**Hand-over after visit: hydraulic shop press**

The customer makes steel workshop equipment and jacks. They want a floor-standing hydraulic shop press for small garages and farm workshops, for pushing bearings, bushes and pins in and out and for straightening bars. They expect to build 3,000 a year. Buyers compare prices first, so this is a cheap-to-middle product, but it must not bend in its first season.

What the users need:

- At least 100 kN on the work, from one person's arm. There is no mains or compressed air where it stands. The hand should not need more than 450 N.
- Work from flat parts up to 600 mm tall, and up to 450 mm wide between the posts. At any height, at least 75 mm of pressing travel must be left after the head touches the work.
- Shafts up to 70 mm across must be able to hang down below the work support.
- One person resets the working height, lifting no more than 15 kg.
- The head goes back up by itself when the pressure is let off.
- Someone who keeps pumping against a stuck part must not be able to wreck the press.

Where it stands:

- Floor space 750 x 450 mm with everything stowed. Shelves hang above it, so no more than 1,450 mm high.
- No more than 80 kg, so that two people can walk it into place.
- Floors are concrete, and buyers will fit M12 anchors.
- Unheated rooms with oil, grit and damp. Use is occasional, a few dozen pressings a week.

One limit at the maker: they have no foundry that they trust for pressure-tight parts. Frame welding is done by hand in fixtures.

# The design

**What the press has to carry**

The brief asks for 100 kN. I rate the press at 12 tonnes, 118 kN, for some reserve. A user who keeps pumping will reach whatever limit the hydraulics set, so the frame must also survive that limit. I set it at 655 bar on a 50 mm bore: 65.5 MPa x 1,963 mm² = 129 kN, or 109% of the rating.

**A closed frame, with the jack riding on the head**

A C-frame is open on three sides, but work 450 mm wide needs a throat of 225 mm. At 100 kN the column then sees 22.5 kNm, which takes 63 cm³ of section modulus just to stay at 355 MPa, before direct tension is added. Two posts with a beam above and below carry the same force mainly in tension, so I take the H-frame.

A cylinder fixed in the top beam with a separate pump would need a hose and couplings for the full pump pressure. A bottle jack has pump, valves and tank in one body. It draws oil from the floor of its tank, so it must stand upright and cannot hang from the header. It therefore stands on a sliding crossbar and pushes up against the header. Jack, crossbar and nose go down together.

**Beams and posts from one channel**

The bed decides the section. Its pins are 555 mm apart, so a central load gives 118,000 x 555 / 4 = 16.4 kNm. Two UPN 80 channels offer 2 x 26.5 cm³, hence 309 MPa. That rules out S235 and calls for S355. UPN 100 in S235 would see only 199 MPa, but used throughout it adds about 10 kg and puts the press over its 80 kg limit. UPN 80 in S355 serves for bed, header and uprights.

The bed channels pass outside the 80 mm uprights with their webs 82 mm apart, which also leaves the slot for hanging shafts. Two loose 30 mm arbor plates with V notches bridge it. At 15 mm, a narrow part over the middle of the slot would bend them: even 100 kN would put 50,000 x 82 / 4 / 2,610 = 393 MPa on each plate at its notch, over 355. A small part can also stand on one plate alone. At 30 mm that gives 129,000 x 82 / 4 / 10,440 = 253 MPa with all of the valve's 129 kN on one, under the 345 of S355 at that thickness.

Each bed pin is 18 mm thick. Every side carries 29.5 kN about 8.5 mm from the middle of the upright's wall: 251 Nm on 573 mm³, or 438 MPa. Mild steel would bend, so the pins are 42CrMo4, hardened and tempered.

In the header, a thrust plate 10 mm thick takes the jack's saddle. Alone across the 80.5 mm gap it would reach 118,000 x 80.5 / 4 / 3,333 = 712 MPa, so a rib stands on it and passes the force into both webs. Four M14 bolts hold the header in double shear: 118,000 / 8 / 115 mm² = 128 MPa. The header's gap is only 0.5 mm wider than the uprights, so the bolts can clamp them and stop the frame swaying. The welding fixture is set to each lot of channel, or they would not clamp.

**Reaching work of any height**

Eight pin holes at 88.5 mm pitch cover the range. With the bed at the top, the nose stands 70 mm above the arbor plates; at the bottom, 689 mm. The ram's stroke is 125 mm, and a screw in the ram winds out another 60 mm to close the gap first. In the worst case, a part just too tall for one setting, the next leaves a gap of 88.5 mm, and 125 + 60 - 88.5 = 96.5 mm of travel remains in the jack. Over a thin part the crossbar meets the arbor plates sooner, 80 mm after the nose reaches them. That sets the nose's length of 80 mm: one of 66 would leave only 66 mm of travel, against the 75 asked.

**The pump and its limits**

A 60 mm bore would lower the pressure to 42 MPa but sweep 353 ml, more than this shell holds. With 50 mm the jack sweeps 245 ml, and the tank holds about 310 ml up to its filler hole.

The plunger runs in a 12 mm bore and sees 60.1 MPa x 113 mm² = 6.8 kN. The hand is about 590 mm from the lever's fulcrum and the plunger 25 mm, so the ratio is 23.6 and the force 288 N without friction. A swinging link lets the plunger travel straight. Each full stroke of 19.4 mm moves the nose 1.1 mm. When idle, the handle stands on the left foot, in a strap on the upright. Along the rear bed channel it would lie where the bed's ribs have to go.

A spring-loaded cone on a 1.6 mm seat opens at the pressure limit. At full stroke the piston meets the top nut, so the cup seal never crosses a hole in the bore.

**Bringing the head back**

Two extension springs lift the crossbar and push the oil home. They must stretch by stroke and extension together, 185 mm. I anchor them at the very top of the header, which gives 276.5 mm from hook to hook and room for 55 coils of 3.5 mm wire. At 1.46 N/mm, with 70 N wound in, each pulls 115 N at home and 385 N at the longest. The hooks then see about 1,380 MPa in wire of 1,900 MPa.

**Making 3,000 a year**

Channels, angles and tubes are sawn and drilled in jigs, which asks for stock sections and plain holes. Header, crossbar, bed spacers and handle strap are welded in fixtures. Guides, spreader, link, socket and handle strap are bent from strip or sheet, with holes clear of the bends.

With no foundry for pressure-tight parts, the jack's base is a C45 drop forging. It needs draft, machining stock and straight drilled oilways closed by taper plugs. The top nut is forged too, but from 42CrMo4, hardened and tempered, because its thread relief bears the valve's 129 kN when the ram is pumped to its end. Cylinder, ram, plunger and valve parts are turned; the cylinder is honed, and ram and plunger are ground. The shell is spun.

Seals, balls, eye bolts, clevis pins, plugs and fasteners are bought, mostly in standard sizes. The frame is powder coated against damp, and the sliding fits have play for the coat and for grit.

**Putting it together**

The jack is built, filled and set on the bench. Spreader, uprights and feet are bolted together, then the pins go in and the bed is lowered onto them. The crossbar slides down over the uprights, and two screws from inside its tube hold the jack. The header goes on, the frame is squared and the bolts are tightened. Then the springs are let down through the open header and hooked on, the arbor plates are laid on the bed and the handle is stood in its strap.

**Check against the brief**

- Force: 118 kN, met, for a narrow part over the middle of the slot too.
- No bending in the first season: missed locally at the bed's corners, as described below.
- Damp and grit: to be tested.
- Hand force: estimated at 370 N, or 410 N with dry pins, against 450 N; to be tested.
- Width between posts: 510 mm, met. Work height: 689 mm, met. Travel left: at least 80 mm, met.
- Hanging shafts: 82 mm slot, met with the arbor plates drawn apart.
- Resetting the bed: about 12 kg without its plates, met.
- Self-return: the springs pull 230 N against roughly 100 N of moving weight. Seal drag takes much of the rest, so this is to be tested.
- Overload: at 129 kN the bed sees 337 MPa in plain bending, under 355, and an arbor plate at most 253, under 345. Missed locally at the bed's corners, and not yet shown for the top nut's relief, as described below. The valve's setting is to be tested.
- Floor space 680 x 400 mm and height 1,300 mm, met. Mass about 75 kg, against 80 kg; to be weighed with the bed's ribs in.
- M12 anchors: 14 mm holes, met. They are needed: 410 N on the handle, 365 mm in front of the feet, gives 150 Nm, against 147 Nm from the press's own weight.
- Price: not costed.

The press has some weak spots. The bed channels also twist, and I expect corners over the pins to yield slightly on the first full load. A rib must be welded into each bed channel over each pin, its size worked out at 129 kN with the twist included and within the bed's 15 kg. The top nut, even in 42CrMo4, may yield locally at its thread relief if the ram is pumped hard against it. The relief must be worked out at 129 kN.

**Where the press still yields**

The model that follows has no ribs in its bed, and its top nut's relief is not yet worked out. Both hold up its release: bed and nut can yield at a force the valve allows.

design.py (build123d, millimetres) builds the pieces and their assembly, and ends with product, the parts list, where each made piece names the folder of its shop programs. Part 1 of 2:

FILE: design.py
"""12-tonne H-frame shop press: a bottle jack rides on a sprung crossbar and pushes against the header."""

from math import acos, atan2, cos, degrees, hypot, pi, radians, sin, sqrt, tan

from build123d import *


FORCE, STROKE = 118000, 125
BAR = 655  # the overload valve's setting; the rated force takes 620 with friction

# Frame
HEIGHT, WIDTH = 1300, 600
CHANNEL_DEPTH, CHANNEL_FLANGE = 80, 45  # UPN 80 for uprights, header and bed
CHANNEL_WALL = 7.5  # one wall of the same section modulus for its web and tapered flanges
HEADER_LENGTH, HEADER_HOLE, HEADER_PITCH = 610, 15, 36
BEAM_GAP = 82  # between the bed's webs: passes over a rolled, coated upright
HEADER_GAP = CHANNEL_DEPTH + 0.5  # between the header's webs, which the bolts clamp; the welding fixture is set to each lot of uprights
THRUST_LENGTH, THRUST_WIDTH, PLATE = 200, 160, 10
RING_D, RING_BORE = 75, 43
ROD_D, SPRING_X = 8, 175
BED_LENGTH, TIE_X, TIE_HOLE = 606, 226, 13.5
SPACER_WIDTH, SPACER_HEIGHT, SPACER_WALL, SPACER_R, BED_PLAY = 50, 30, 3, 6, 1  # welded to one bed channel; its outer side guides the bed on the upright
PIN_D, PIN_LENGTH, PIN_CHAMFER, PIN_HOLE = 18, 190, 1.5, 19
HOLE_LOW, HOLE_PITCH, HOLE_COUNT = 77, 88.5, 8
ARBOR_WIDTH, ARBOR_LENGTH, ARBOR_THICK, NOTCH, NOTCH_R = 105, 170, 30, 37, 4
FOOT_LENGTH, FOOT_LEG, FOOT_WALL, ANCHOR_HOLE, ANCHOR_END = 400, 40, 3, 14, 16
FOOT_HOLE, FOOT_PITCH, FOOT_BOLT_Z = 11, 26, 25
SHEET = 3  # spreader, socket, link and handle strap; bent at a radius of one thickness
SPREADER_WIDTH, SPREADER_Z = 50, 4
POST_X = (WIDTH - CHANNEL_FLANGE) / 2
HEADER_Z = HEIGHT - CHANNEL_DEPTH
ROD_Z = HEIGHT - ROD_D  # the springs hang from the top of the header, their upper hooks between its channels
SPACER_X = WIDTH / 2 - CHANNEL_FLANGE - BED_PLAY - SPACER_WIDTH / 2
PIN_HOLES = [HOLE_LOW + k * HOLE_PITCH for k in range(HOLE_COUNT)]
HEADER_HOLES = [HEADER_Z + (CHANNEL_DEPTH + s * HEADER_PITCH) / 2 for s in (-1, 1)]
PIN_Z = PIN_HOLES[-1] - (PIN_HOLE - PIN_D) / 2
BED_Z = PIN_Z + PIN_D / 2
SPREADER_LENGTH, SPREADER_RISE = WIDTH - 2 * CHANNEL_WALL, FOOT_LEG - SPREADER_Z

# Crossbar and springs
BAR_HEIGHT, BAR_LENGTH = 40, 498
BAR_DEPTH, BAR_WALL, BAR_R = 60, 4, 6
GUIDE_SHEET, GUIDE_GAP, GUIDE_REACH = 4, 83, 37
NOSE_D, NOSE_LENGTH, NOSE_CHAMFER = 42, 80, 1
SPIGOT_D, SPIGOT_HOLE = 31.7, 32  # takes the jack's load straight through the tube
MOUNT_THREAD, MOUNT_HOLE, MOUNT_ACCESS, MOUNTS = 8, 9, 15, [(40, 16), (-40, -16)]  # two screws inside the tube hold the jack's base down
EYE_THREAD, EYE_LENGTH, EYE_D, EYE_HOLE, EYE_WIDTH = 8, 55, 18, 8, 9  # DIN 444 eye bolt, threaded into both walls
SPRING_D, SPRING_WIRE, SPRING_COILS = 30, 3.5, 55  # long enough for stroke and extension together
HOOK_ANGLE = 190  # open hooks: the mouth passes over the welded rod
SPRING_FREE = SPRING_COILS * SPRING_WIRE + 2 * (SPRING_D - SPRING_WIRE)  # close wound, from hook to hook
SPRING_TENSION = 70  # N wound in

# Jack: heights count from the underside of its base
JACK_HEIGHT = 205
JACK_Z = HEADER_Z - PLATE - JACK_HEIGHT
SOLE_WIDTH, SOLE_DEPTH, SOLE_THICK, SOLE_R = 110, 120, 7, 10
HUB_D, HUB_TOP, DRAFT, STOCK = 105, 35, 5, 1.5
PUMP_X, BOSS_D, BOSS_TOP, WEB_WIDTH, WEB_TOP = 67, 38, 39, 24, 31
VALVE_FACE, VALVE_Z, RELEASE_X = -64, 11, 22
GUSSET = [(-71, 10, 5), (-46, 13, 29)]  # y, width and height at both ends
VALVE_BOSS = [(VALVE_FACE - 2 * STOCK, 26, 22), (-36, 29, 31)]
LUG_WIDTH, LUG_LENGTH, LUG_Y, LUG_Z, PAD_WIDTH, PAD_TOP, PAD_X = 21, 30, 22, 24, 24, 22, 87  # link lug and gallery pad
SHELL_D, SHELL_WALL, SHELL_TOP, NECK_D, NECK_ANGLE, SHOULDER_R = 92, 2.5, 174, 78, 35, 8
FLANGE_D, FLANGE_THICK, NUT_AF, NUT_TOP, FORGE_R = 80, 5, 60, 191, 2
SADDLE_D, SADDLE_THICK = 41, 18  # knurled; 8 mm of it stand below the ring, for the fingers

# Cylinder and ram
BORE, CYLINDER_D, FINE, THREAD_LENGTH = 50, 64, 1.5, 22  # M64 x 1.5 at both ends, 6.5 longer than the top nut takes
RELIEF, RELIEF_D, SEAT_D = 3.15, 64.6, 92.8  # thread reliefs; the shell's seat in the base
FLOOR, TANK_FLOOR, TANK_R = 19, 32, 38.5
GASKET = 1  # sealing rings at the shell's ends
FOOT_SEAL_D, FOOT_SEAL_DEPTH = 56, 1.5  # recess for an O-ring 52 x 2; the cylinder's foot seats metal on metal round it
RAM_D, PISTON_D, PISTON_TOP, RAM_LEAD, LEAD_IN = 41.9, 49.9, 28, 7, 3  # the piston ends the stroke on the top nut, which bears the overload valve's force
HEEL_D, HEEL, COLLAR_D, COLLAR_TOP, CUP_D, CUP_TOP, CUP_HEIGHT, BACKUP = 12, 4, 46, 7, 40, 17, 8, 1.5
SCREW_D, SCREW_PITCH, SCREW_THREAD, EXTENSION = 27, 3, 36, 60
SCREW_NECK_D, MOUTH_D, MOUTH_DEPTH = 23, 27.5, 8
STOP_D, STOP_HOLE, STOP_LENGTH, STOP_DROP, STOP_R = 4, 3.97, 8, 4, 12  # a pin in the ram's mouth stops the screw's thread at full extension
SKIRT_D, SKIRT_LENGTH, NUT_BORE, NECK_BORE = 72, 20, 42, 72.6
WIPER_D, WIPER_WIDTH, WIPER_Z = 45.3, 2.5, 176.5  # groove for an O-ring 41.5 x 2
VENT_D, CUP_LIP = 2, 0.5  # a hole in the nut vents the room above the piston
FILLER_D, FILLER_Z = 8, 150

# Oilways and valves
BALL, POCKET, WAY, GALLERY, LIFT = 5, 7, 3.5, 5, 1.5
INLET_Y, OUTLET_Y, SUCTION_Z, DELIVERY_Z, DELIVERY_X, KEEPER_X = -3.5, 4.5, 14, 7, 19, 12.5
VALVE_THREAD, VALVE_PITCH, VALVE_CORE = 10, 1.5, 8.5
PLUG_D, PLUG_PITCH, PLUG_LENGTH = 8, 1, 8  # DIN 906 taper plugs close the galleries
GALLERIES = [(INLET_Y, SUCTION_Z), (OUTLET_Y, DELIVERY_Z)]
RELEASE_BALL, RELEASE_SEAT, RELEASE_TAP = 7, -19.5, -8
RELEASE_TAPPED, RELEASE_TURNS, GLAND_D, GLAND_DEPTH = 30, 10, 12, 13
GLAND_MOUTH, GLAND_LEAD = 13.6, 30  # a lead-in of 30 degrees for the O-ring
TIP_D, TIP_LENGTH, STEM_NECK_D, STEM_D, STEM_FROM, STEM_LENGTH = 6.5, 12, 7.8, 11.5, 28, 53
DIMPLE_D = 4.5  # a drill's point in the tip centres the ball and bears on it all round
SEAL_D, SEAL_WIDTH, STEM_SEAL, PLUNGER_SEAL = 8.7, 2.5, 30.5, 3  # grooves for O-rings 8.5 x 2
CROSS_D, CROSS_HOLE, CROSS_LENGTH, CROSS_END = 5, 4.97, 22, 6
CONE_FEED, CONE_TAP, CONE_WAY, CONE_ANGLE, CONE_LIFT = 4, -8.5, 1.6, 30, 0.5
BUSH_FACE, BUSH_LENGTH, BUSH_NOSE, BUSH_NOSE_D, BUSH_BITE = -22, 10, 4, 6.7, 5
BUSH_KEY, BUSH_SOCKET, BUSH_PILOT, BUSH_PILOT_DEPTH = 4, 3, 4.1, 4
CONE_TIP, CONE_NOSE_D, CONE_NOSE, CONE_D, CONE_COLLAR, CONE_STEM_D, CONE_STEM = 0.6, 3.5, 6.5, 7.5, 2, 4.4, 5
LOAD_SPRING_D, LOAD_WIRE, LOAD_COILS, LOAD_LENGTH, LOAD_FREE = 8, 1.6, 6, 17, 20.1  # 132 N on the cone; the adjuster is set on a gauge
PORT_D, PORT_FLOOR, WASHER = 22, 23, 1.5  # M22 x 1.5, on a copper washer
PUMP_BORE, PLUNGER_D, PLUNGER_CHAMFER, PLUNGER_END, PLUNGER_DROP = 12, 11.96, 0.6, 8, 10
BARREL_NECK_D, BARREL_NOSE, BARREL_HEX, BARREL_FLOOR, BARREL_HOLE = 19.6, 3.5, 16.5, 3.5, 4

# Pump lever
BARREL_AF, BARREL_TOP = 22, 67
SOCKET_Z, SOCKET_R, SOCKET_NOSE, SOCKET_DROP, KNEE = 110, 10, 27, 22, 40
SOCKET_FLAT = 3.2  # the barrel is three bends with flats between them
LEVER, PIVOT_D, PIVOT_HOLE, EYE = 25, 8, 8.2, 9
BRIDGE_D, BRIDGE_LENGTH, BRIDGE_Y = 8, 12.8, -21  # ties the socket's cheeks and takes the handle's thrust
LINK_GAP, LINK_BACK, LINK_SHOULDER = 20, 13, 4
HANDLE_D, HANDLE_WALL, HANDLE_LENGTH, SLOT_WIDTH, SLOT_DEPTH = 22, 3, 640, 6, 10
STRAP_WIDTH, STRAP_REACH, STRAP_HEIGHT, STRAP_Z, STOW_X = 30, 36, 30, 300, 21  # the stowed handle stands on the left foot, clear of its bolts

EYE_Z = JACK_Z - BAR_HEIGHT + EYE_LENGTH
HOOK_TOP, HOOK_BOTTOM = ROD_Z + ROD_D / 2 + SPRING_WIRE / 2, EYE_Z + EYE_HOLE / 2 - SPRING_WIRE / 2 - 1  # the lower hook bears on the eye's edges
SPRING_LENGTH = round(HOOK_TOP - HOOK_BOTTOM, 1)
POINT = tan(radians(31))  # height of a drill's point over its radius
BALL_RISE = sqrt(BALL**2 - WAY**2) / 2  # a seated ball's centre over the edge of its seat
RELEASE_Y = RELEASE_SEAT - sqrt(RELEASE_BALL**2 - GALLERY**2) / 2
DIMPLE = DIMPLE_D / 2 * POINT
TIP_Y = RELEASE_Y - RELEASE_BALL / 2 * hypot(1, POINT) + DIMPLE
RAM_LENGTH = JACK_HEIGHT - SADDLE_THICK - FLOOR
SCREW_NECK = EXTENSION + STOP_DROP + STOP_D / 2
SCREW_LENGTH = SCREW_NECK + SCREW_THREAD
RAM_TAPPED, RAM_DRILLED = SCREW_LENGTH + 2 * SCREW_PITCH, SCREW_LENGTH + 4 * SCREW_PITCH
CUP_Z = FLOOR + CUP_TOP - BACKUP - CUP_HEIGHT
RAM_STOP = FLOOR + PISTON_TOP + STROKE
SHELL_Z, NUT_Z = TANK_FLOOR + GASKET, SHELL_TOP + GASKET
CYLINDER_LENGTH, SHELL_LENGTH = RAM_STOP - FINE - FLOOR, SHELL_TOP - SHELL_Z
VENT_Z = RAM_STOP - RELIEF / 2
GLAND_CONE = GLAND_MOUTH / 2 / tan(radians(GLAND_LEAD))
SHOULDER_Z = SHELL_LENGTH - (SHELL_D - NECK_D) / 2 / tan(radians(NECK_ANGLE))
BARREL_Z, PIVOT_Z = PORT_FLOOR + WASHER, SOCKET_Z - SOCKET_DROP
BARREL_LENGTH = BARREL_TOP - BARREL_Z
PLUNGER_Z = BARREL_Z + BARREL_FLOOR + PLUNGER_DROP
PLUNGER_LENGTH = PIVOT_Z + PLUNGER_END - PLUNGER_Z
LINK_LENGTH, LINK_WIDTH = PIVOT_Z - LUG_Z, LINK_GAP + 2 * SHEET
INLET_SEAT, DELIVERY_SEAT = (roof - LIFT - BALL / 2 - BALL_RISE for roof in (BARREL_Z, FLOOR))
RETURN_Y = -sqrt(TANK_R**2 - RELEASE_X**2)
SOCKET_BEND, KNEE_R = (180 + 2 * KNEE) / 3, 1.5 * SHEET
TO_KNEE = SOCKET_R + SHEET / 2 + SOCKET_FLAT / 2 / tan(radians(SOCKET_BEND / 2)) + KNEE_R
CHEEK_X = TO_KNEE * cos(radians(KNEE)) - SOCKET_FLAT / 2 * sin(radians(KNEE)) - KNEE_R  # middle of the sheet
CHEEK_TOP = SOCKET_DROP - TO_KNEE * sin(radians(KNEE)) - SOCKET_FLAT / 2 * cos(radians(KNEE))
BRIDGE_Z = SOCKET_Z - (TO_KNEE - KNEE_R - SHEET / 2) - BRIDGE_D / 2
CONE_HEIGHT = (CONE_NOSE_D - CONE_TIP) / 2 / tan(radians(CONE_ANGLE))
CONE_SEAT = BUSH_FACE + BUSH_PILOT_DEPTH + (BUSH_PILOT - CONE_WAY) / 2 * POINT
BUSH_DEPTH = BUSH_FACE + BUSH_LENGTH - VALVE_FACE
BUSH_TAPPED = BUSH_DEPTH - BUSH_NOSE + 1.5 * PLUG_PITCH
CONE_Y = CONE_SEAT + (CONE_WAY - CONE_TIP) / 2 / tan(radians(CONE_ANGLE))
SINK = (POCKET - WAY) / 2 * POINT  # from a pocket's full depth to its seat

# The base's oilways: mouth, direction, drill, depth, and (thread, pitch, depth) if tapped
DOWNWARD, INWARD, BACKWARD = (0, 0, -1), (-1, 0, 0), (0, 1, 0)
RELEASE_PORT, OVERLOAD_PORT = ((x, VALVE_FACE, VALVE_Z) for x in (RELEASE_X, 0))
OILWAYS = [
    *[((PAD_X, y, z), INWARD, PLUG_D - PLUG_PITCH, PLUG_LENGTH + 6, (PLUG_D, PLUG_PITCH, PLUG_LENGTH + 4)) for y, z in GALLERIES],
    ((PAD_X, INLET_Y, SUCTION_Z), INWARD, GALLERY, PAD_X - TANK_R + 2, None),  # suction gallery
    ((TANK_R, INLET_Y, TANK_FLOOR), DOWNWARD, GALLERY, TANK_FLOOR - SUCTION_Z, None),
    ((PUMP_X, INLET_Y, PORT_FLOOR), DOWNWARD, POCKET, PORT_FLOOR - INLET_SEAT - SINK, None),  # inlet valve
    ((PUMP_X, INLET_Y, PORT_FLOOR), DOWNWARD, WAY, PORT_FLOOR - SUCTION_Z, None),
    ((PAD_X, OUTLET_Y, DELIVERY_Z), INWARD, GALLERY, PAD_X - DELIVERY_X + 2, None),  # delivery gallery
    ((PUMP_X, OUTLET_Y, PORT_FLOOR), DOWNWARD, WAY, PORT_FLOOR - DELIVERY_Z, None),
    ((DELIVERY_X, OUTLET_Y, FLOOR), DOWNWARD, POCKET, FLOOR - DELIVERY_SEAT - SINK, None),  # delivery valve
    ((DELIVERY_X, OUTLET_Y, FLOOR), DOWNWARD, WAY, FLOOR - DELIVERY_Z, None),
    ((KEEPER_X, OUTLET_Y, FLOOR), DOWNWARD, 3.3, 7.5, (4, 0.7, 6.2)),  # screw of the washer that keeps its ball
    (RELEASE_PORT, BACKWARD, VALVE_CORE, RELEASE_SEAT - VALVE_FACE - (VALVE_CORE - GALLERY) / 2 * POINT, (VALVE_THREAD, VALVE_PITCH, RELEASE_TAPPED)),  # release valve
    (RELEASE_PORT, BACKWARD, GALLERY, RELEASE_TAP - VALVE_FACE + 1, None),
    ((RELEASE_X, RELEASE_TAP, FLOOR), DOWNWARD, WAY, FLOOR - VALVE_Z, None),
    ((RELEASE_X, RETURN_Y, TANK_FLOOR), DOWNWARD, WAY, TANK_FLOOR - VALVE_Z, None),
    ((0, -TANK_R, TANK_FLOOR), DOWNWARD, WAY, TANK_FLOOR - VALVE_Z, None),  # overload valve
    (OVERLOAD_PORT, BACKWARD, VALVE_CORE, BUSH_FACE - VALVE_FACE, (VALVE_THREAD, VALVE_PITCH, 24.5)),
    (OVERLOAD_PORT, BACKWARD, PLUG_D - PLUG_PITCH, BUSH_DEPTH - (PLUG_D - PLUG_PITCH - BUSH_BITE) / 2 * POINT, (PLUG_D, PLUG_PITCH, BUSH_TAPPED)),
    (OVERLOAD_PORT, BACKWARD, CONE_FEED, CONE_TAP - VALVE_FACE, None),
    ((0, CONE_TAP, FLOOR), DOWNWARD, WAY, FLOOR - VALVE_Z + 1, None),
]
MOUNT_TAPS = [((x, y, 0), (0, 0, 1), 6.8, 18, (MOUNT_THREAD, 1.25, 14.5)) for x, y in MOUNTS]
GLAND = (RELEASE_PORT, BACKWARD, GLAND_D, GLAND_DEPTH)
UP = (Align.CENTER, Align.CENTER, Align.MIN)
DOWN = (Align.CENTER, Align.CENTER, Align.MAX)


def turned(*profile):
    """A solid about Z from (diameter, z) corners."""
    with BuildPart() as part:
        with BuildSketch(Plane.XZ):
            Polygon([(d / 2, z) for d, z in profile], align=None)
        revolve(axis=Axis.Z)
    return part.part


def drilled(mouth, along, d, depth, thread=None):
    """The room of a blind hole that ends in the drill's point, and of its thread."""
    major, _, tapped = thread or (d, 0, depth / 2)
    return Plane(mouth, z_dir=along) * turned((0, 0), (major, 0), (major, tapped), *[(d, tapped)] * (major > d), (d, depth), (0, depth + d / 2 * POINT))


def tube(d, bore, length):
    with BuildPart() as part:
        with BuildSketch():
            Circle(d / 2)
            Circle(bore / 2, mode=Mode.SUBTRACT)
        extrude(amount=length)
    return part.part


def channel(length):
    with BuildPart() as part:
        with BuildSketch():
            Rectangle(CHANNEL_DEPTH, CHANNEL_FLANGE, align=(Align.CENTER, Align.MIN))
            with Locations((0, CHANNEL_WALL)):
                Rectangle(CHANNEL_DEPTH - 2 * CHANNEL_WALL, CHANNEL_FLANGE, align=(Align.CENTER, Align.MIN), mode=Mode.SUBTRACT)
        extrude(amount=length)
    return part.part


def bent_u(width, rise, sheet, length):
    """A strip bent to a U, its back on XY and its legs up."""
    with BuildPart() as part:
        with BuildSketch(Plane.XZ) as section:
            Rectangle(width, rise, align=(Align.CENTER, Align.MIN))
            fillet(section.vertices().group_by(Axis.Y)[0], 2 * sheet)
            with Locations((0, sheet)):
                RectangleRounded(width - 2 * sheet, 2 * rise, sheet, align=(Align.CENTER, Align.MIN), mode=Mode.SUBTRACT)
        extrude(amount=length / 2, both=True)
    return part.part


def make_upright():
    with BuildPart() as part:
        add(channel(HEIGHT))
        for d, heights in ((PIN_HOLE, PIN_HOLES), (HEADER_HOLE, HEADER_HOLES)):
            with Locations(Plane.YZ), Locations([(CHANNEL_FLANGE / 2, z) for z in heights]):
                Hole(d / 2)
        with Locations(Plane.XZ), Locations((0, FOOT_BOLT_Z)), GridLocations(FOOT_PITCH, 0, 2, 1):
            Hole(FOOT_HOLE / 2)
    return part.part


def make_header_channel():
    with BuildPart() as part:
        add(Pos(0, 0, -HEADER_LENGTH / 2) * channel(HEADER_LENGTH))
        with Locations(Plane.XZ), GridLocations(HEADER_PITCH, 2 * POST_X, 2, 2):
            Hole(HEADER_HOLE / 2)
    return part.part


def make_bed_channel():
    with BuildPart() as part:
        add(Pos(0, 0, -BED_LENGTH / 2) * channel(BED_LENGTH))
        with Locations(Plane.XZ), GridLocations(0, 2 * TIE_X, 1, 2):
            Hole(TIE_HOLE / 2)
    return part.part


def make_thrust_plate():
    with BuildPart() as part:
        Box(THRUST_LENGTH, THRUST_WIDTH, PLATE, align=UP)
    return part.part


def make_header_rib():
    with BuildPart() as part:
        Box(CHANNEL_DEPTH, HEADER_GAP, PLATE, align=UP)
    return part.part


def make_saddle_ring():
    return tube(RING_D, RING_BORE, PLATE)


def make_spring_rod():
    with BuildPart() as part:
        Cylinder(ROD_D / 2, HEADER_GAP)
    return part.part


def make_bed_spacer():
    with BuildPart() as part:
        with BuildSketch():
            RectangleRounded(SPACER_WIDTH, SPACER_HEIGHT, SPACER_R)
            offset(amount=-SPACER_WALL, mode=Mode.SUBTRACT)
        extrude(amount=BEAM_GAP / 2, both=True)
    return part.part


def make_bed_pin():
    with BuildPart() as part:
        Cylinder(PIN_D / 2, PIN_LENGTH)
        chamfer(part.edges().filter_by(GeomType.CIRCLE), PIN_CHAMFER)
    return part.part


def make_arbor_plate():
    with BuildPart() as part:
        with BuildSketch() as outline:
            Rectangle(ARBOR_WIDTH, ARBOR_LENGTH, align=(Align.MIN, Align.CENTER))
            RegularPolygon(NOTCH, 4, mode=Mode.SUBTRACT)
            fillet(outline.vertices().group_by(Axis.X)[1], NOTCH_R)
        extrude(amount=ARBOR_THICK)
    return part.part


def make_foot():
    with BuildPart() as part:
        with BuildSketch():
            Rectangle(FOOT_LEG, FOOT_WALL, align=Align.MIN)
            Rectangle(FOOT_WALL, FOOT_LEG, align=Align.MIN)
        extrude(amount=FOOT_LENGTH / 2, both=True)
        with Locations(Plane.YZ), Locations((FOOT_BOLT_Z, 0)), GridLocations(0, FOOT_PITCH, 1, 2):
            Hole(FOOT_HOLE / 2)
        with Locations(Plane.XZ), Locations(((FOOT_LEG + FOOT_WALL) / 2, 0)), GridLocations(0, FOOT_LENGTH - 2 * ANCHOR_END, 1, 2):
            Hole(ANCHOR_HOLE / 2)  # for M12 floor anchors
    return part.part

def make_spreader():
    with BuildPart() as part:
        add(bent_u(SPREADER_LENGTH, SPREADER_RISE, SHEET, SPREADER_WIDTH))
        with Locations(Plane.YZ), Locations((0, FOOT_BOLT_Z - SPREADER_Z)), GridLocations(FOOT_PITCH, 0, 2, 1):
            Hole(FOOT_HOLE / 2)
    return part.part


def make_crossbar():
    with BuildPart() as part:
        with BuildSketch(Plane.YZ):
            RectangleRounded(BAR_DEPTH, BAR_HEIGHT, BAR_R)
            RectangleRounded(BAR_DEPTH - 2 * BAR_WALL, BAR_HEIGHT - 2 * BAR_WALL, BAR_R - BAR_WALL, mode=Mode.SUBTRACT)
        extrude(amount=BAR_LENGTH / 2, both=True)
        Hole(SPIGOT_HOLE / 2)
        with GridLocations(2 * SPRING_X, 0, 2, 1):
            Hole(EYE_THREAD / 2)
        with Locations([Plane((x, y, -BAR_HEIGHT / 2), z_dir=DOWNWARD) for x, y in MOUNTS]):
            CounterBoreHole(MOUNT_HOLE / 2, MOUNT_ACCESS / 2, BAR_HEIGHT / 2)
    return part.part


def make_guide():
    return bent_u(GUIDE_GAP + 2 * GUIDE_SHEET, GUIDE_REACH, GUIDE_SHEET, BAR_HEIGHT)

def make_nose():
    with BuildPart() as part:
        Cylinder(NOSE_D / 2, NOSE_LENGTH, align=DOWN)
        Cylinder(SPIGOT_D / 2, BAR_HEIGHT, align=UP)
        levels = part.edges().filter_by(GeomType.CIRCLE).group_by(Axis.Z)
        chamfer(levels[0] + levels[-1], NOSE_CHAMFER)
    return part.part


def make_return_spring():
    """The coils as a plain tube, and at each end a hook up to the middle of its wire."""
    r = (SPRING_D - SPRING_WIRE) / 2
    with BuildPart() as part:
        with BuildLine(Plane.XZ) as hook:
            stem = Line((r, SPRING_D), (r, r))
            JernArc(stem @ 1, stem % 1, r, -HOOK_ANGLE)
        with BuildSketch(Plane.XY.offset(SPRING_D)), Locations((r, 0)):
            Circle(SPRING_WIRE / 2)
        sweep(path=hook.line)
        split(bisect_by=Plane.XY)
        mirror(about=Plane.XY.offset(SPRING_LENGTH / 2))
        add(Pos(0, 0, 2 * r) * tube(SPRING_D, SPRING_D - 2 * SPRING_WIRE, SPRING_LENGTH - 4 * r))
    return part.part


def make_handle():
    with BuildPart() as part:
        add(Rot(0, 90, 0) * tube(HANDLE_D, HANDLE_D - 2 * HANDLE_WALL, HANDLE_LENGTH))
        with BuildSketch():
            SlotOverall(2 * SLOT_DEPTH, SLOT_WIDTH)  # takes the release screw's cross pin
        extrude(amount=HANDLE_D, both=True, mode=Mode.SUBTRACT)
    return part.part


def make_handle_strap():
    return bent_u(STRAP_WIDTH, STRAP_REACH, SHEET, STRAP_HEIGHT)


def drafted_block(x, y, length, width, corner, top, edge):
    """A part of the base that rises from the parting with draft, and has a rounded top edge."""
    with BuildPart() as part:
        with BuildSketch(Plane.XY.offset(-STOCK)), Locations((x, y)):
            Circle(corner) if 2 * corner == width else RectangleRounded(length, width, corner)
        extrude(amount=top + STOCK, taper=DRAFT)
        fillet(part.edges().group_by(Axis.Z)[-1], edge)
    return part.part


def drafted_ridge(ends):
    """A round-backed ridge that climbs toward the hub."""
    with BuildPart() as part:
        for y, width, top in ends:
            with BuildSketch(Pos(0, y, -STOCK) * Rot(90 - DRAFT, 0, 0)) as arch:
                Trapezoid(width, top + STOCK, 90 - DRAFT, align=(Align.CENTER, Align.MIN))
                crown = arch.edges().sort_by(Axis.Y)[-1]
                fillet(crown.vertices(), crown.length / 2 - 0.5)
        loft()
    return part.part


def blended(first, *features):
    with BuildPart() as part:
        add(first)
        for feature in features:
            add(feature)
            fillet([edge for edge in part.edges(Select.NEW) if edge.center().Z > 0], FORGE_R)
    return part.part


def base_forging():
    """The base as forged, with stock on its underside and on the valve face."""
    hub = drafted_block(0, 0, HUB_D, HUB_D, HUB_D / 2, HUB_TOP, 2)
    sole = drafted_block(0, 0, SOLE_WIDTH, SOLE_DEPTH, SOLE_R, SOLE_THICK, 2)
    gussets = [Rot(0, 0, 45 + 90 * k) * drafted_ridge(GUSSET) for k in range(4)]
    valves = [Pos(x, 0) * drafted_ridge(VALVE_BOSS) for x in (0, RELEASE_X)]
    boss = drafted_block(PUMP_X, 0, BOSS_D, BOSS_D, BOSS_D / 2, BOSS_TOP, 1.5)
    lug = drafted_block(PUMP_X, LUG_Y, LUG_WIDTH, LUG_LENGTH, 6, LUG_Z + EYE, 1.5)
    web = drafted_block(HUB_D / 2, 0, 30, WEB_WIDTH, 5, WEB_TOP, 2.5)
    pad = drafted_block(PAD_X - PAD_WIDTH / 2, 0, PAD_WIDTH, PAD_WIDTH, 5, PAD_TOP, 2.5)
    apron = drafted_block(SOLE_WIDTH / 2, LUG_Y - 2, LUG_WIDTH, LUG_LENGTH, 4, SOLE_THICK - 1, 2)
    with BuildPart() as part:
        add([blended(hub, sole, gussets), blended(*valves), blended(boss, lug, web, pad), apron])
    return part.part


def make_base():
    with BuildPart() as part:
        add(base_forging())
        split(bisect_by=Plane.XY)
        split(bisect_by=Plane.XZ.offset(-VALVE_FACE), keep=Keep.BOTTOM)
        with Locations((0, 0, HUB_TOP)):
            CounterBoreHole(CYLINDER_D / 2, SEAT_D / 2, HUB_TOP - TANK_FLOOR, HUB_TOP - FLOOR)
        with Locations((0, 0, FLOOR)):
            Cylinder(RELIEF_D / 2, RELIEF, align=UP, mode=Mode.SUBTRACT)
        with Locations((PUMP_X, 0, BOSS_TOP)):
            CounterBoreHole((PORT_D - FINE) / 2, PORT_D / 2, BOSS_TOP - PORT_FLOOR - 1.5 * FINE, BOSS_TOP - PORT_FLOOR)
        with Locations(Plane((PUMP_X, LEVER, LUG_Z), z_dir=INWARD)):
            Hole(PIVOT_HOLE / 2, LUG_WIDTH)
        add([drilled(*way) for way in [GLAND, *OILWAYS, *MOUNT_TAPS]], mode=Mode.SUBTRACT)
        with Locations(Plane(RELEASE_PORT, z_dir=BACKWARD)):
            Cone(GLAND_MOUTH / 2, 0, GLAND_CONE, align=UP, mode=Mode.SUBTRACT)
    return part.part


def make_cylinder():
    with BuildPart() as part:
        add(tube(CYLINDER_D, BORE, CYLINDER_LENGTH))
        chamfer(part.edges().filter_by(GeomType.CIRCLE).group_by(SortBy.RADIUS)[-1], 1)
        with Locations((0, 0, CYLINDER_LENGTH)):
            Cone(BORE / 2, BORE / 2 + 1, LEAD_IN, align=DOWN, mode=Mode.SUBTRACT)
        Cylinder(FOOT_SEAL_D / 2, FOOT_SEAL_DEPTH, align=UP, mode=Mode.SUBTRACT)
    return part.part


def make_shell():
    slope = radians(NECK_ANGLE)
    with BuildPart() as part:
        with BuildSketch(Plane.XZ) as outside:
            Polygon((0, 0), (SHELL_D / 2, 0), (SHELL_D / 2, SHOULDER_Z), (0, SHOULDER_Z + SHELL_D / 2 / tan(slope)), align=None)
            fillet(outside.vertices().group_by(Axis.Y)[1], SHOULDER_R + SHELL_WALL)
        revolve(axis=Axis.Z)
        with BuildSketch(Plane.XZ) as inside:
            r, knee = SHELL_D / 2 - SHELL_WALL, SHOULDER_Z - SHELL_WALL * tan(slope / 2)
            Polygon((0, 0), (r, 0), (r, knee), (0, knee + r / tan(slope)), align=None)
            fillet(inside.vertices().group_by(Axis.Y)[1], SHOULDER_R)
        revolve(axis=Axis.Z, mode=Mode.SUBTRACT)
        split(bisect_by=Plane.XY.offset(SHELL_LENGTH), keep=Keep.BOTTOM)
        Hole(NECK_BORE / 2)
        with Locations(Plane.XZ.offset(-SHELL_D / 2)), Locations((0, FILLER_Z - SHELL_Z)):
            Hole(FILLER_D / 2, 2 * SHELL_WALL)
    return part.part


def nut_head():
    """The top nut's flange, and its hexagon as forged."""
    with BuildPart() as part:
        Cylinder(FLANGE_D / 2, FLANGE_THICK, align=UP)
        with BuildSketch(Plane.XY.offset(FLANGE_THICK)) as outline:
            RegularPolygon(NUT_AF / 2, 6, major_radius=False)
            fillet(outline.vertices(), 2 * FORGE_R)
        extrude(amount=NUT_TOP - NUT_Z - FLANGE_THICK, taper=DRAFT)
        fillet([*part.faces().filter_by(Plane.XY).sort_by(Axis.Z)[1].inner_wires()[0].edges(), *part.edges().group_by(Axis.Z)[-1]], FORGE_R)
    return part.part


def make_top_nut():
    with BuildPart() as part:
        add(nut_head())
        Cylinder(SKIRT_D / 2, SKIRT_LENGTH, align=DOWN)
        Hole(NUT_BORE / 2)
        with Locations((0, 0, RAM_STOP - NUT_Z)):
            Cylinder(CYLINDER_D / 2, SKIRT_LENGTH, align=DOWN, mode=Mode.SUBTRACT)
            Cylinder(RELIEF_D / 2, RELIEF, align=DOWN, mode=Mode.SUBTRACT)
        with Locations((0, 0, WIPER_Z - NUT_Z)):
            Cylinder(WIPER_D / 2, WIPER_WIDTH, align=UP, mode=Mode.SUBTRACT)
        chamfer(part.edges().filter_by(GeomType.CIRCLE).filter_by(lambda e: e.radius == NUT_BORE / 2).sort_by(Axis.Z)[0], 0.5)
        with Locations(Plane.XZ.offset(SKIRT_D / 2)), Locations((0, VENT_Z - NUT_Z)):
            Hole(VENT_D / 2, SKIRT_D - CYLINDER_D)
    return part.part


def make_ram():
    with BuildPart() as part:
        add(turned((0, 0), (HEEL_D, 0), (HEEL_D, HEEL), (COLLAR_D, HEEL), (COLLAR_D, COLLAR_TOP), (CUP_D, COLLAR_TOP), (CUP_D, CUP_TOP),
                   (PISTON_D, CUP_TOP), (PISTON_D, PISTON_TOP), (RAM_D, PISTON_TOP), (RAM_D, RAM_LENGTH - RAM_LEAD), (RAM_D - 2, RAM_LENGTH), (0, RAM_LENGTH)))
        add(drilled((0, 0, RAM_LENGTH), DOWNWARD, SCREW_D - SCREW_PITCH, RAM_DRILLED, (SCREW_D, SCREW_PITCH, RAM_TAPPED)), mode=Mode.SUBTRACT)
        with Locations((0, 0, RAM_LENGTH)):
            Cylinder(MOUTH_D / 2, MOUTH_DEPTH, align=DOWN, mode=Mode.SUBTRACT)
        with Locations(Plane.XZ.offset(-RAM_D / 2)), Locations((0, RAM_LENGTH - STOP_DROP)):
            Hole(STOP_HOLE / 2, RAM_D / 2)
    return part.part


def make_extension_screw():
    with BuildPart() as part:
        Cylinder(SADDLE_D / 2, SADDLE_THICK, align=UP)
        Cylinder(SCREW_D / 2, SCREW_LENGTH, align=DOWN)
        levels = part.edges().filter_by(GeomType.CIRCLE).group_by(Axis.Z)
        chamfer(levels[0], (SCREW_D - SCREW_NECK_D) / 2)
        chamfer(levels[-1], 1)
        add(Pos(0, 0, -SCREW_NECK) * tube(SADDLE_D, SCREW_NECK_D, SCREW_NECK), mode=Mode.SUBTRACT)
    return part.part


def make_pump_barrel():
    with BuildPart() as part:
        with BuildSketch(Plane.XY.offset(BARREL_HEX)):
            RegularPolygon(BARREL_AF / 2, 6, major_radius=False)
        extrude(amount=BARREL_LENGTH - BARREL_HEX)
        add(turned((0, 0), (BARREL_NECK_D, 0), (BARREL_NECK_D, BARREL_NOSE), (PORT_D, BARREL_NOSE + 1.2), (PORT_D, BARREL_HEX - RELIEF),
                   (BARREL_NECK_D, BARREL_HEX - RELIEF), (BARREL_NECK_D, BARREL_HEX), (0, BARREL_HEX)))
        with Locations((0, 0, BARREL_LENGTH)):
            CounterSinkHole(PUMP_BORE / 2, PUMP_BORE / 2 + 0.5, BARREL_LENGTH - BARREL_FLOOR, 40)
        Hole(BARREL_HOLE / 2)
    return part.part


def make_plunger():
    with BuildPart() as part:
        Cylinder(PLUNGER_D / 2, PLUNGER_LENGTH, align=UP)
        chamfer(part.edges().filter_by(GeomType.CIRCLE), PLUNGER_CHAMFER)
        add(Pos(0, 0, PLUNGER_SEAL) * tube(PUMP_BORE, SEAL_D, SEAL_WIDTH + BACKUP), mode=Mode.SUBTRACT)
        with Locations(Plane.YZ), Locations((0, PLUNGER_LENGTH - PLUNGER_END)):
            Hole(PIVOT_HOLE / 2)
    return part.part


def socket_cheek():
    """The socket's side view about the plunger's pin, up to its first bend."""
    with BuildSketch() as cheek:
        Polygon((-SOCKET_NOSE, CHEEK_TOP), (-SOCKET_NOSE, -1), (-EYE / 4, -EYE), (LEVER + EYE, -EYE), (LEVER + EYE, CHEEK_TOP), align=None)
        fillet(cheek.vertices().filter_by_position(Axis.Y, -EYE, 0), EYE)
    return cheek.sketch


def make_socket():
    with BuildPart() as part:
        with BuildSketch(Plane.XZ.offset(SOCKET_NOSE)):
            with BuildLine():
                end = Line((CHEEK_X, CHEEK_TOP), (CHEEK_X, -EYE)).reversed()
                for radius, angle in ((KNEE_R, -KNEE), *3 * [(SOCKET_R + SHEET / 2, SOCKET_BEND)], (KNEE_R, -KNEE)):
                    bend = JernArc(end @ 1, end % 1, radius, angle)
                    end = PolarLine(bend @ 1, SOCKET_FLAT if (bend @ 1).Y > CHEEK_TOP + 0.1 else CHEEK_TOP + EYE, direction=bend % 1)
            trace(line_width=SHEET)
        extrude(amount=-(SOCKET_NOSE + LEVER + EYE))
        with BuildSketch(Plane.YZ):
            add(socket_cheek())
            with Locations((0, CHEEK_TOP)):
                Rectangle(4 * LEVER, 2 * SOCKET_DROP, align=(Align.CENTER, Align.MIN))
        extrude(amount=SOCKET_DROP, both=True, mode=Mode.INTERSECT)
        with Locations(Plane.YZ), Locations((0, 0), (LEVER, 0)):
            Hole(PIVOT_HOLE / 2)
    return part.part


def make_socket_bridge():
    with BuildPart() as part:
        Cylinder(BRIDGE_D / 2, BRIDGE_LENGTH)
    return part.part


def link_side():
    """The link's side view: an eye at each end, and shoulders that stop the socket."""
    with BuildSketch() as side:
        SlotCenterToCenter(LINK_LENGTH, 2 * EYE, rotation=90)
        Rectangle(LINK_BACK + SHEET, LINK_LENGTH + 2 * LINK_SHOULDER, align=(Align.MIN, Align.CENTER))
    return side.sketch


def make_link():
    with BuildPart() as part:
        add(Pos(0, LINK_BACK + SHEET) * Rot(90, 0, 0) * bent_u(LINK_WIDTH, EYE + LINK_BACK + SHEET, SHEET, LINK_LENGTH + 2 * EYE))
        extrude(Plane.YZ * link_side(), LINK_WIDTH, both=True, mode=Mode.INTERSECT)
        with Locations(Plane.YZ), GridLocations(0, LINK_LENGTH, 1, 2):
            Hole(PIVOT_HOLE / 2)
    return part.part


def make_release_screw():
    with BuildPart() as part:
        add(turned((0, DIMPLE), (DIMPLE_D, 0), (TIP_D, 0), (TIP_D, TIP_LENGTH), (VALVE_THREAD - 2, TIP_LENGTH), (VALVE_THREAD, TIP_LENGTH + 1), (VALVE_THREAD, STEM_FROM - RELIEF),
                   (STEM_NECK_D, STEM_FROM - RELIEF), (STEM_NECK_D, STEM_FROM), (STEM_D, STEM_FROM), (STEM_D, STEM_LENGTH), (0, STEM_LENGTH)))
        chamfer(part.edges().sort_by(Axis.Z)[-1], 1)
        add(Pos(0, 0, STEM_SEAL) * tube(GLAND_D, SEAL_D, SEAL_WIDTH), mode=Mode.SUBTRACT)
        with Locations(Plane.YZ), Locations((0, STEM_LENGTH - CROSS_END)):
            Hole(CROSS_HOLE / 2)
    return part.part


def make_overload_seat():
    with BuildPart() as part:
        add(turned((CONE_WAY, 0), (BUSH_BITE, 0), (BUSH_NOSE_D, (BUSH_NOSE_D - BUSH_BITE) / 2), (BUSH_NOSE_D, BUSH_NOSE - (PLUG_D - BUSH_NOSE_D) / 2),
                   (PLUG_D, BUSH_NOSE), (PLUG_D, BUSH_LENGTH), (CONE_WAY, BUSH_LENGTH)))
        add(drilled((0, 0, BUSH_LENGTH), DOWNWARD, BUSH_PILOT, BUSH_PILOT_DEPTH), mode=Mode.SUBTRACT)
        with BuildSketch(Plane.XY.offset(BUSH_LENGTH)):
            RegularPolygon(BUSH_KEY / 2, 6, major_radius=False)
        extrude(amount=-BUSH_SOCKET, mode=Mode.SUBTRACT)
    return part.part


def make_overload_cone():
    with BuildPart() as part:
        add(turned((0, 0), (CONE_TIP, 0), (CONE_NOSE_D, CONE_HEIGHT), (CONE_NOSE_D, CONE_NOSE), (0, CONE_NOSE)))
        with Locations((0, 0, CONE_NOSE)):
            Cylinder(CONE_D / 2, CONE_COLLAR, align=UP)
            Cylinder(CONE_STEM_D / 2, CONE_COLLAR + CONE_STEM, align=UP)
    return part.part


def make_overload_spring():
    return tube(LOAD_SPRING_D, LOAD_SPRING_D - 2 * LOAD_WIRE, LOAD_LENGTH)


# Bought parts
def hexagon(across, height):
    with BuildPart() as part:
        with BuildSketch():
            RegularPolygon(across / 2, 6, major_radius=False)
        extrude(amount=height)
        add(turned((0, 0), (across, 0), (1.2 * across, 0.06 * across), (1.2 * across, height - 0.06 * across), (across, height), (0, height)), mode=Mode.INTERSECT)
    return part.part


def bolt(d, length, across, head):
    return hexagon(across, head) + Cylinder(d / 2, length, align=DOWN)


def nut(d, across, height):
    return hexagon(across, height) - Cylinder(d / 2, height, align=UP)


def lock_nut(d, across, height, overall):
    return nut(d, across, height) + turned((d, height), (1.4 * d, height), (1.2 * d, overall), (d, overall))


def set_screw(d, length):
    return Cylinder(d / 2, length, align=DOWN) - extrude(RegularPolygon(d / 4, 6, major_radius=False), -0.39 * d)


def cap_screw(d, length, across):
    return Cylinder(across / 2, d, align=UP) + Cylinder(d / 2, length, align=DOWN) - Pos(0, 0, d) * extrude(RegularPolygon(0.375 * d, 6, major_radius=False), -0.55 * d)


def button_screw(d, length, across, head):
    body = turned((0, -length), (d, -length), (d, 0), (across, 0), (across, head / 4), (0.8 * across, 0.7 * head), (across / 2, head), (0, head))
    return body - Pos(0, 0, head) * extrude(RegularPolygon(0.3 * d, 6, major_radius=False), -0.6 * head)

def clevis_pin(grip):
    return Cylinder(6, 2, align=UP) + Cylinder(PIVOT_D / 2, grip + 2.5, align=DOWN) - Pos(0, 0, -grip - 0.95) * tube(PIVOT_D, 7, 0.95)


def e_clip():
    return tube(14, 7, 0.9) - Pos(7, 0) * Box(14, 5.8, 2)


def rivet(grip):
    head = Pos(0, 0, -2.7) * Sphere(7.5) & Cylinder(8, 5, align=UP)
    return head + Cylinder(PIVOT_D / 2, grip, align=DOWN) + Pos(0, 0, -grip) * Rot(180, 0, 0) * head


def eye_bolt():
    eye = Sphere(EYE_D / 2) & Box(EYE_WIDTH, EYE_D, EYE_D)
    return eye + Cylinder(EYE_THREAD / 2, EYE_LENGTH, align=DOWN) - Rot(0, 90, 0) * Cylinder(EYE_HOLE / 2, EYE_D)


def tube_plug():
    """Its ribs are drawn folded back to the bore"""
    return turned((0, -10), (15, -10), (16.06, -8), (16.06, 0), (HANDLE_D - 0.5, 0), (HANDLE_D - 2, 3), (0, 3))


def o_ring(bore, cord):
    return Torus((bore + cord) / 2, cord / 2)


def split_ring(d, bore):
    return tube(d, bore, BACKUP) - Pos(d / 2, 0) * Rot(60, 0, 0) * Box(d, 0.2, 6 * BACKUP)


def ram_cup():
    """Drawn nearly as fitted: free, its lips spread 0.6 past ram and bore"""
    return turned((CUP_D - 0.8, 0), (CUP_D + 3, 0), (CUP_D + 4, 4), (BORE - 4, 4), (BORE - 3, 0), (BORE - 0.5, 0), (BORE + 0.6, CUP_LIP), (BORE - 0.5, 1.5),
                  (BORE - 0.3, CUP_HEIGHT), (CUP_D, CUP_HEIGHT))


def filler_plug():
    return turned((0, -6), (7, -6), (10.5, -3), (FILLER_D + 1, -3), (FILLER_D + 1, 0), (14, 0), (13, 2.5), (0, 2.5))


if __name__ == "__main__":
    sides = [Rot(0, 0, 0), Rot(0, 0, 180)]
    to_front, to_back, to_right, to_left = Rot(90, 0, 0), Rot(-90, 0, 0), Rot(0, 90, 0), Rot(0, -90, 0)
    jack, pump = Pos(0, 0, JACK_Z), Pos(PUMP_X, 0, JACK_Z)
    bar = Pos(0, 0, JACK_Z - BAR_HEIGHT / 2)

    head_bolts = [Pos(s * POST_X, 0, z) for s in (1, -1) for z in HEADER_HOLES]
    ties = [Pos(s * TIE_X, 0, BED_Z + CHANNEL_DEPTH / 2) for s in (1, -1)]
    foot_bolts = [side * Pos(WIDTH / 2, s * FOOT_PITCH / 2, FOOT_BOLT_Z) for side in sides for s in (1, -1)]
    header_face, beam_face, foot_face = HEADER_GAP / 2 + CHANNEL_WALL, BEAM_GAP / 2 + CHANNEL_WALL, CHANNEL_WALL + SHEET
    release = jack * Pos(RELEASE_X, TIP_Y, VALVE_Z) * to_front
    overload = jack * Pos(0, CONE_Y, VALVE_Z) * to_front
    spring_seat, cap_seat = CONE_NOSE + CONE_COLLAR, CONE_Y - VALVE_FACE
    balls = [(PUMP_X, INLET_Y, INLET_SEAT + BALL_RISE), (DELIVERY_X, OUTLET_Y, DELIVERY_SEAT + BALL_RISE), (RELEASE_X, RELEASE_Y, VALVE_Z)]
    keeper = jack * Pos(KEEPER_X, OUTLET_Y, FLOOR)
    short_grip, long_grip = 20, 27
    top_pin = pump * Pos(CHEEK_X + SHEET / 2, 0, PIVOT_Z) * to_right
    low_pin = pump * Pos(LINK_WIDTH / 2, LEVER, LUG_Z) * to_right
    stowed = Pos(-WIDTH / 2 - STOW_X, 0, FOOT_WALL) * to_left  # upright on the left foot

    assembly = Compound(children=[
        *[side * Pos(WIDTH / 2, 0, 0) * Rot(0, 0, 90) * make_upright() for side in sides],  # Upright
        *[side * Pos(WIDTH / 2, 0, 0) * to_front * make_foot() for side in sides],  # Foot
        Pos(0, 0, SPREADER_Z) * make_spreader(),  # Spreader
        *[at * Pos(FOOT_WALL, 0, 0) * to_right * bolt(10, 30, 16, 6.4) for at in foot_bolts],  # Foot bolt
        *[at * Pos(-foot_face, 0, 0) * to_left * tube(20, 10.5, 2) for at in foot_bolts],  # Foot washer
        *[at * Pos(-foot_face - 2, 0, 0) * to_left * nut(10, 16, 8.4) for at in foot_bolts],  # Foot nut
        *[side * Pos(0, HEADER_GAP / 2, HEADER_Z + CHANNEL_DEPTH / 2) * to_right * make_header_channel() for side in sides],  # Header channel
        Pos(0, 0, HEADER_Z - PLATE) * make_thrust_plate(),  # Thrust plate
        Pos(-PLATE / 2, 0, HEADER_Z + CHANNEL_DEPTH / 2) * to_right * make_header_rib(),  # Header rib
        Pos(0, 0, HEADER_Z - 2 * PLATE) * make_saddle_ring(),  # Saddle ring
        *[side * Pos(SPRING_X, 0, ROD_Z) * to_front * make_spring_rod() for side in sides],  # Spring rod
        *[at * Pos(0, -header_face, 0) * to_front * bolt(14, 120, 21, 8.8) for at in head_bolts],  # Header bolt
        *[at * Pos(0, header_face, 0) * to_back * tube(24, 15, 2.5) for at in head_bolts],  # Header washer
        *[at * Pos(0, header_face + 2.5, 0) * to_back * lock_nut(14, 21, 12.8, 17) for at in head_bolts],  # Header nut
        *[side * Pos(POST_X, 0, PIN_Z) * to_front * make_bed_pin() for side in sides],  # Bed pin
        *[side * Pos(0, BEAM_GAP / 2, BED_Z + CHANNEL_DEPTH / 2) * to_right * make_bed_channel() for side in sides],  # Bed channel
        *[side * Pos(SPACER_X, 0, BED_Z + CHANNEL_DEPTH / 2) * to_front * make_bed_spacer() for side in sides],  # Bed spacer
        *[at * Pos(0, -beam_face, 0) * to_front * bolt(12, 120, 18, 7.5) for at in ties],  # Tie bolt
        *[at * Pos(0, beam_face, 0) * to_back * tube(24, 13, 2.5) for at in ties],  # Tie washer
        *[at * Pos(0, beam_face + 2.5, 0) * to_back * nut(12, 18, 10.8) for at in ties],  # Tie nut
        *[side * Pos(0.2, 0, BED_Z + CHANNEL_DEPTH) * make_arbor_plate() for side in sides],  # Arbor plate
        stowed * make_handle(),  # Handle
        stowed * Pos(HANDLE_LENGTH, 0, 0) * to_right * tube_plug(),  # Handle plug
        Pos(-WIDTH / 2 - STRAP_REACH, 0, STRAP_Z) * Rot(0, 90, 90) * make_handle_strap(),  # Handle strap
        bar * make_crossbar(),  # Crossbar
        *[side * bar * Pos(BAR_LENGTH / 2, 0, 0) * Rot(0, 90, 90) * make_guide() for side in sides],  # Guide
        Pos(0, 0, JACK_Z - BAR_HEIGHT) * make_nose(),  # Nose
        *[side * Pos(SPRING_X, 0, EYE_Z) * eye_bolt() for side in sides],  # Eye bolt
        *[side * Pos(SPRING_X, 0, JACK_Z) * tube(16, 8.4, 1.6) for side in sides],  # Eye washer
        *[side * Pos(SPRING_X, 0, JACK_Z + 1.6) * nut(EYE_THREAD, 13, 4) for side in sides],  # Eye lock nut
        *[side * Pos(SPRING_X, 0, HOOK_BOTTOM) * make_return_spring() for side in sides],  # Return spring
        jack * make_base(),  # Base
        *[jack * Pos(x, y, -BAR_WALL) * Rot(180, 0, 0) * cap_screw(MOUNT_THREAD, 16, 13) for x, y in MOUNTS],  # Base screw
        *[jack * Pos(PAD_X - 2, y, z) * to_right * set_screw(PLUG_D, PLUG_LENGTH) for y, z in GALLERIES],  # Oilway plug
        *[jack * Pos(at) * Sphere(BALL / 2) for at in balls[:2]],  # Valve ball
        jack * Pos(balls[2]) * Sphere(RELEASE_BALL / 2),  # Release ball
        keeper * tube(12, 4.3, 1),  # Keeper washer
        keeper * Pos(0, 0, 1) * button_screw(4, 6, 7.6, 2.2),  # Keeper screw
        release * make_release_screw(),  # Release screw
        release * Pos(0, 0, STEM_SEAL + SEAL_WIDTH / 2) * o_ring(8.5, 2),  # Release O-ring
        release * Pos(-CROSS_LENGTH / 2, 0, STEM_LENGTH - CROSS_END) * to_right * Cylinder(CROSS_D / 2, CROSS_LENGTH, align=UP),  # Cross pin
        jack * Pos(0, BUSH_FACE + BUSH_LENGTH, VALVE_Z) * to_front * make_overload_seat(),  # Overload seat
        overload * make_overload_cone(),  # Overload cone
        overload * Pos(0, 0, spring_seat) * make_overload_spring(),  # Overload spring
        overload * Pos(0, 0, spring_seat + LOAD_LENGTH + 10) * set_screw(VALVE_THREAD, 10),  # Overload adjuster
        overload * Pos(0, 0, cap_seat) * tube(16, 10.2, WASHER),  # Cap seal
        overload * Pos(0, 0, cap_seat + WASHER) * button_screw(VALVE_THREAD, 12, 17.5, 5.5),  # Overload cap
        jack * Pos(0, 0, FLOOR + FOOT_SEAL_DEPTH / 2) * o_ring(52, 2),  # Cylinder seal
        jack * Pos(0, 0, FLOOR) * make_cylinder(),  # Cylinder
        jack * Pos(0, 0, FLOOR) * make_ram(),  # Ram
        jack * Pos(0, 0, CUP_Z) * ram_cup(),  # Ram cup
        jack * Pos(0, 0, FLOOR + CUP_TOP - BACKUP) * split_ring(PISTON_D, CUP_D),  # Ram backup ring
        jack * Pos(0, 0, FLOOR + RAM_LENGTH) * make_extension_screw(),  # Extension screw
        jack * Pos(0, STOP_R, FLOOR + RAM_LENGTH - STOP_DROP) * to_back * Cylinder(STOP_D / 2, STOP_LENGTH, align=UP),  # Stop pin
        jack * Pos(0, 0, TANK_FLOOR) * tube(SHELL_D, 85, GASKET),  # Lower shell seal
        jack * Pos(0, 0, SHELL_Z) * make_shell(),  # Shell
        jack * Pos(0, 0, SHELL_TOP) * tube(79, SKIRT_D + 0.2, GASKET),  # Upper shell seal
        jack * Pos(0, 0, NUT_Z) * make_top_nut(),  # Top nut
        jack * Pos(0, 0, WIPER_Z + WIPER_WIDTH / 2) * o_ring(41.5, 2),  # Top O-ring
        jack * Pos(0, SHELL_D / 2, FILLER_Z) * to_back * filler_plug(),  # Filler plug
        pump * Pos(0, 0, PORT_FLOOR) * tube(20, 14, WASHER),  # Barrel seal
        pump * Pos(0, 0, BARREL_Z) * Rot(0, 0, 90) * make_pump_barrel(),  # Pump barrel
        pump * Pos(0, 0, PLUNGER_Z) * make_plunger(),  # Plunger
        pump * Pos(0, 0, PLUNGER_Z + PLUNGER_SEAL + SEAL_WIDTH / 2) * o_ring(8.5, 2),  # Plunger O-ring
        pump * Pos(0, 0, PLUNGER_Z + PLUNGER_SEAL + SEAL_WIDTH) * split_ring(PLUNGER_D, SEAL_D),  # Plunger backup ring
        pump * Pos(0, 0, PIVOT_Z) * make_socket(),  # Socket
        pump * Pos(0, BRIDGE_Y, BRIDGE_Z) * to_right * make_socket_bridge(),  # Socket bridge
        pump * Pos(0, LEVER, LUG_Z + LINK_LENGTH / 2) * make_link(),  # Link
        pump * Pos(LINK_WIDTH / 2, LEVER, PIVOT_Z) * to_right * rivet(LINK_WIDTH),  # Link rivet
        top_pin * clevis_pin(short_grip),  # Plunger pin
        low_pin * clevis_pin(long_grip),  # Link pin
        *[pin * Pos(0, 0, -grip - 0.925) * e_clip() for pin, grip in ((top_pin, short_grip), (low_pin, long_grip))],  # E-clip
    ])

    def copies(*names, numbers=(1, 2)):
        return [f"{name}-{k}" for name in names for k in numbers]

    def one(*names):
        return [f"{name}-1" for name in names]

    def put(way, travel, *names):
        return {"put": list(names), "from": way, "travel": travel}

    def made(name, material, finish, *threads):
        return name, {"folder": name.lower().replace(" ", "_"), "material": material, "finish": finish, "threads": list(threads)}

    def thread(male, d, pitch, start, end, x=0):
        return {"male": male, "d": d, "pitch": pitch, "from": [x, 0, start], "to": [x, 0, end]}

    def joint(name, kind, on, moves, at, axis, span, **more):
        return {"name": name, "type": kind, "on": on, "moves": moves, "at": list(at), "axis": axis, "range": span, **more}

    def bought(name, material, finish):
        return {"bought": name, "material": material, "finish": finish}

    S235, S355, C45, CRMO = "mild steel S235", "structural steel S355", "steel C45", "alloy steel 42CrMo4"
    PAINT = "black paint"  # wet paint on the jack, powder on the frame and the handle
    ABOVE, BELOW, FRONT, BACK, RIGHT, LEFT = [0, 0, 1], [0, 0, -1], [0, -1, 0], [0, 1, 0], [1, 0, 0], [-1, 0, 0]
    # The plunger bottoms at the end of the down stroke; the socket's tail meets the link's shoulders at the end of the up stroke.
    pump_down = degrees(acos((2 * LINK_LENGTH - PLUNGER_DROP) * PLUNGER_DROP / (2 * LEVER * LINK_LENGTH))) - 90
    reach = LINK_BACK - SHEET + sqrt(SHEET**2 - (CHEEK_X + 1.5 * SHEET - LINK_GAP / 2) ** 2)
    pump_up = degrees(acos(EYE / hypot(reach, LINK_SHOULDER)) - atan2(LINK_SHOULDER, reach))
    plunger_up = sqrt(LINK_LENGTH**2 + 2 * LINK_LENGTH * LEVER * sin(radians(pump_up))) - LINK_LENGTH
    bed_down, bed_up = FOOT_LEG - BED_Z, JACK_Z - BAR_HEIGHT - BED_Z - CHANNEL_DEPTH - ARBOR_THICK
    ball_at = [(x, y, JACK_Z + z) for x, y, z in balls]
    tank, under_ram = [-TANK_R, 0, JACK_Z + 60], [-15, 0, JACK_Z + FLOOR + HEEL / 2]

    product = {
        "name": "12-tonne hydraulic shop press",
        "yearly": 3000,

        "pieces": {  # the jack also holds about 310 ml of hydraulic oil
            **dict(made(name, S355, PAINT) for name in ("Upright", "Header channel", "Thrust plate", "Header rib", "Bed channel", "Arbor plate", "Nose", "Socket", "Link")),
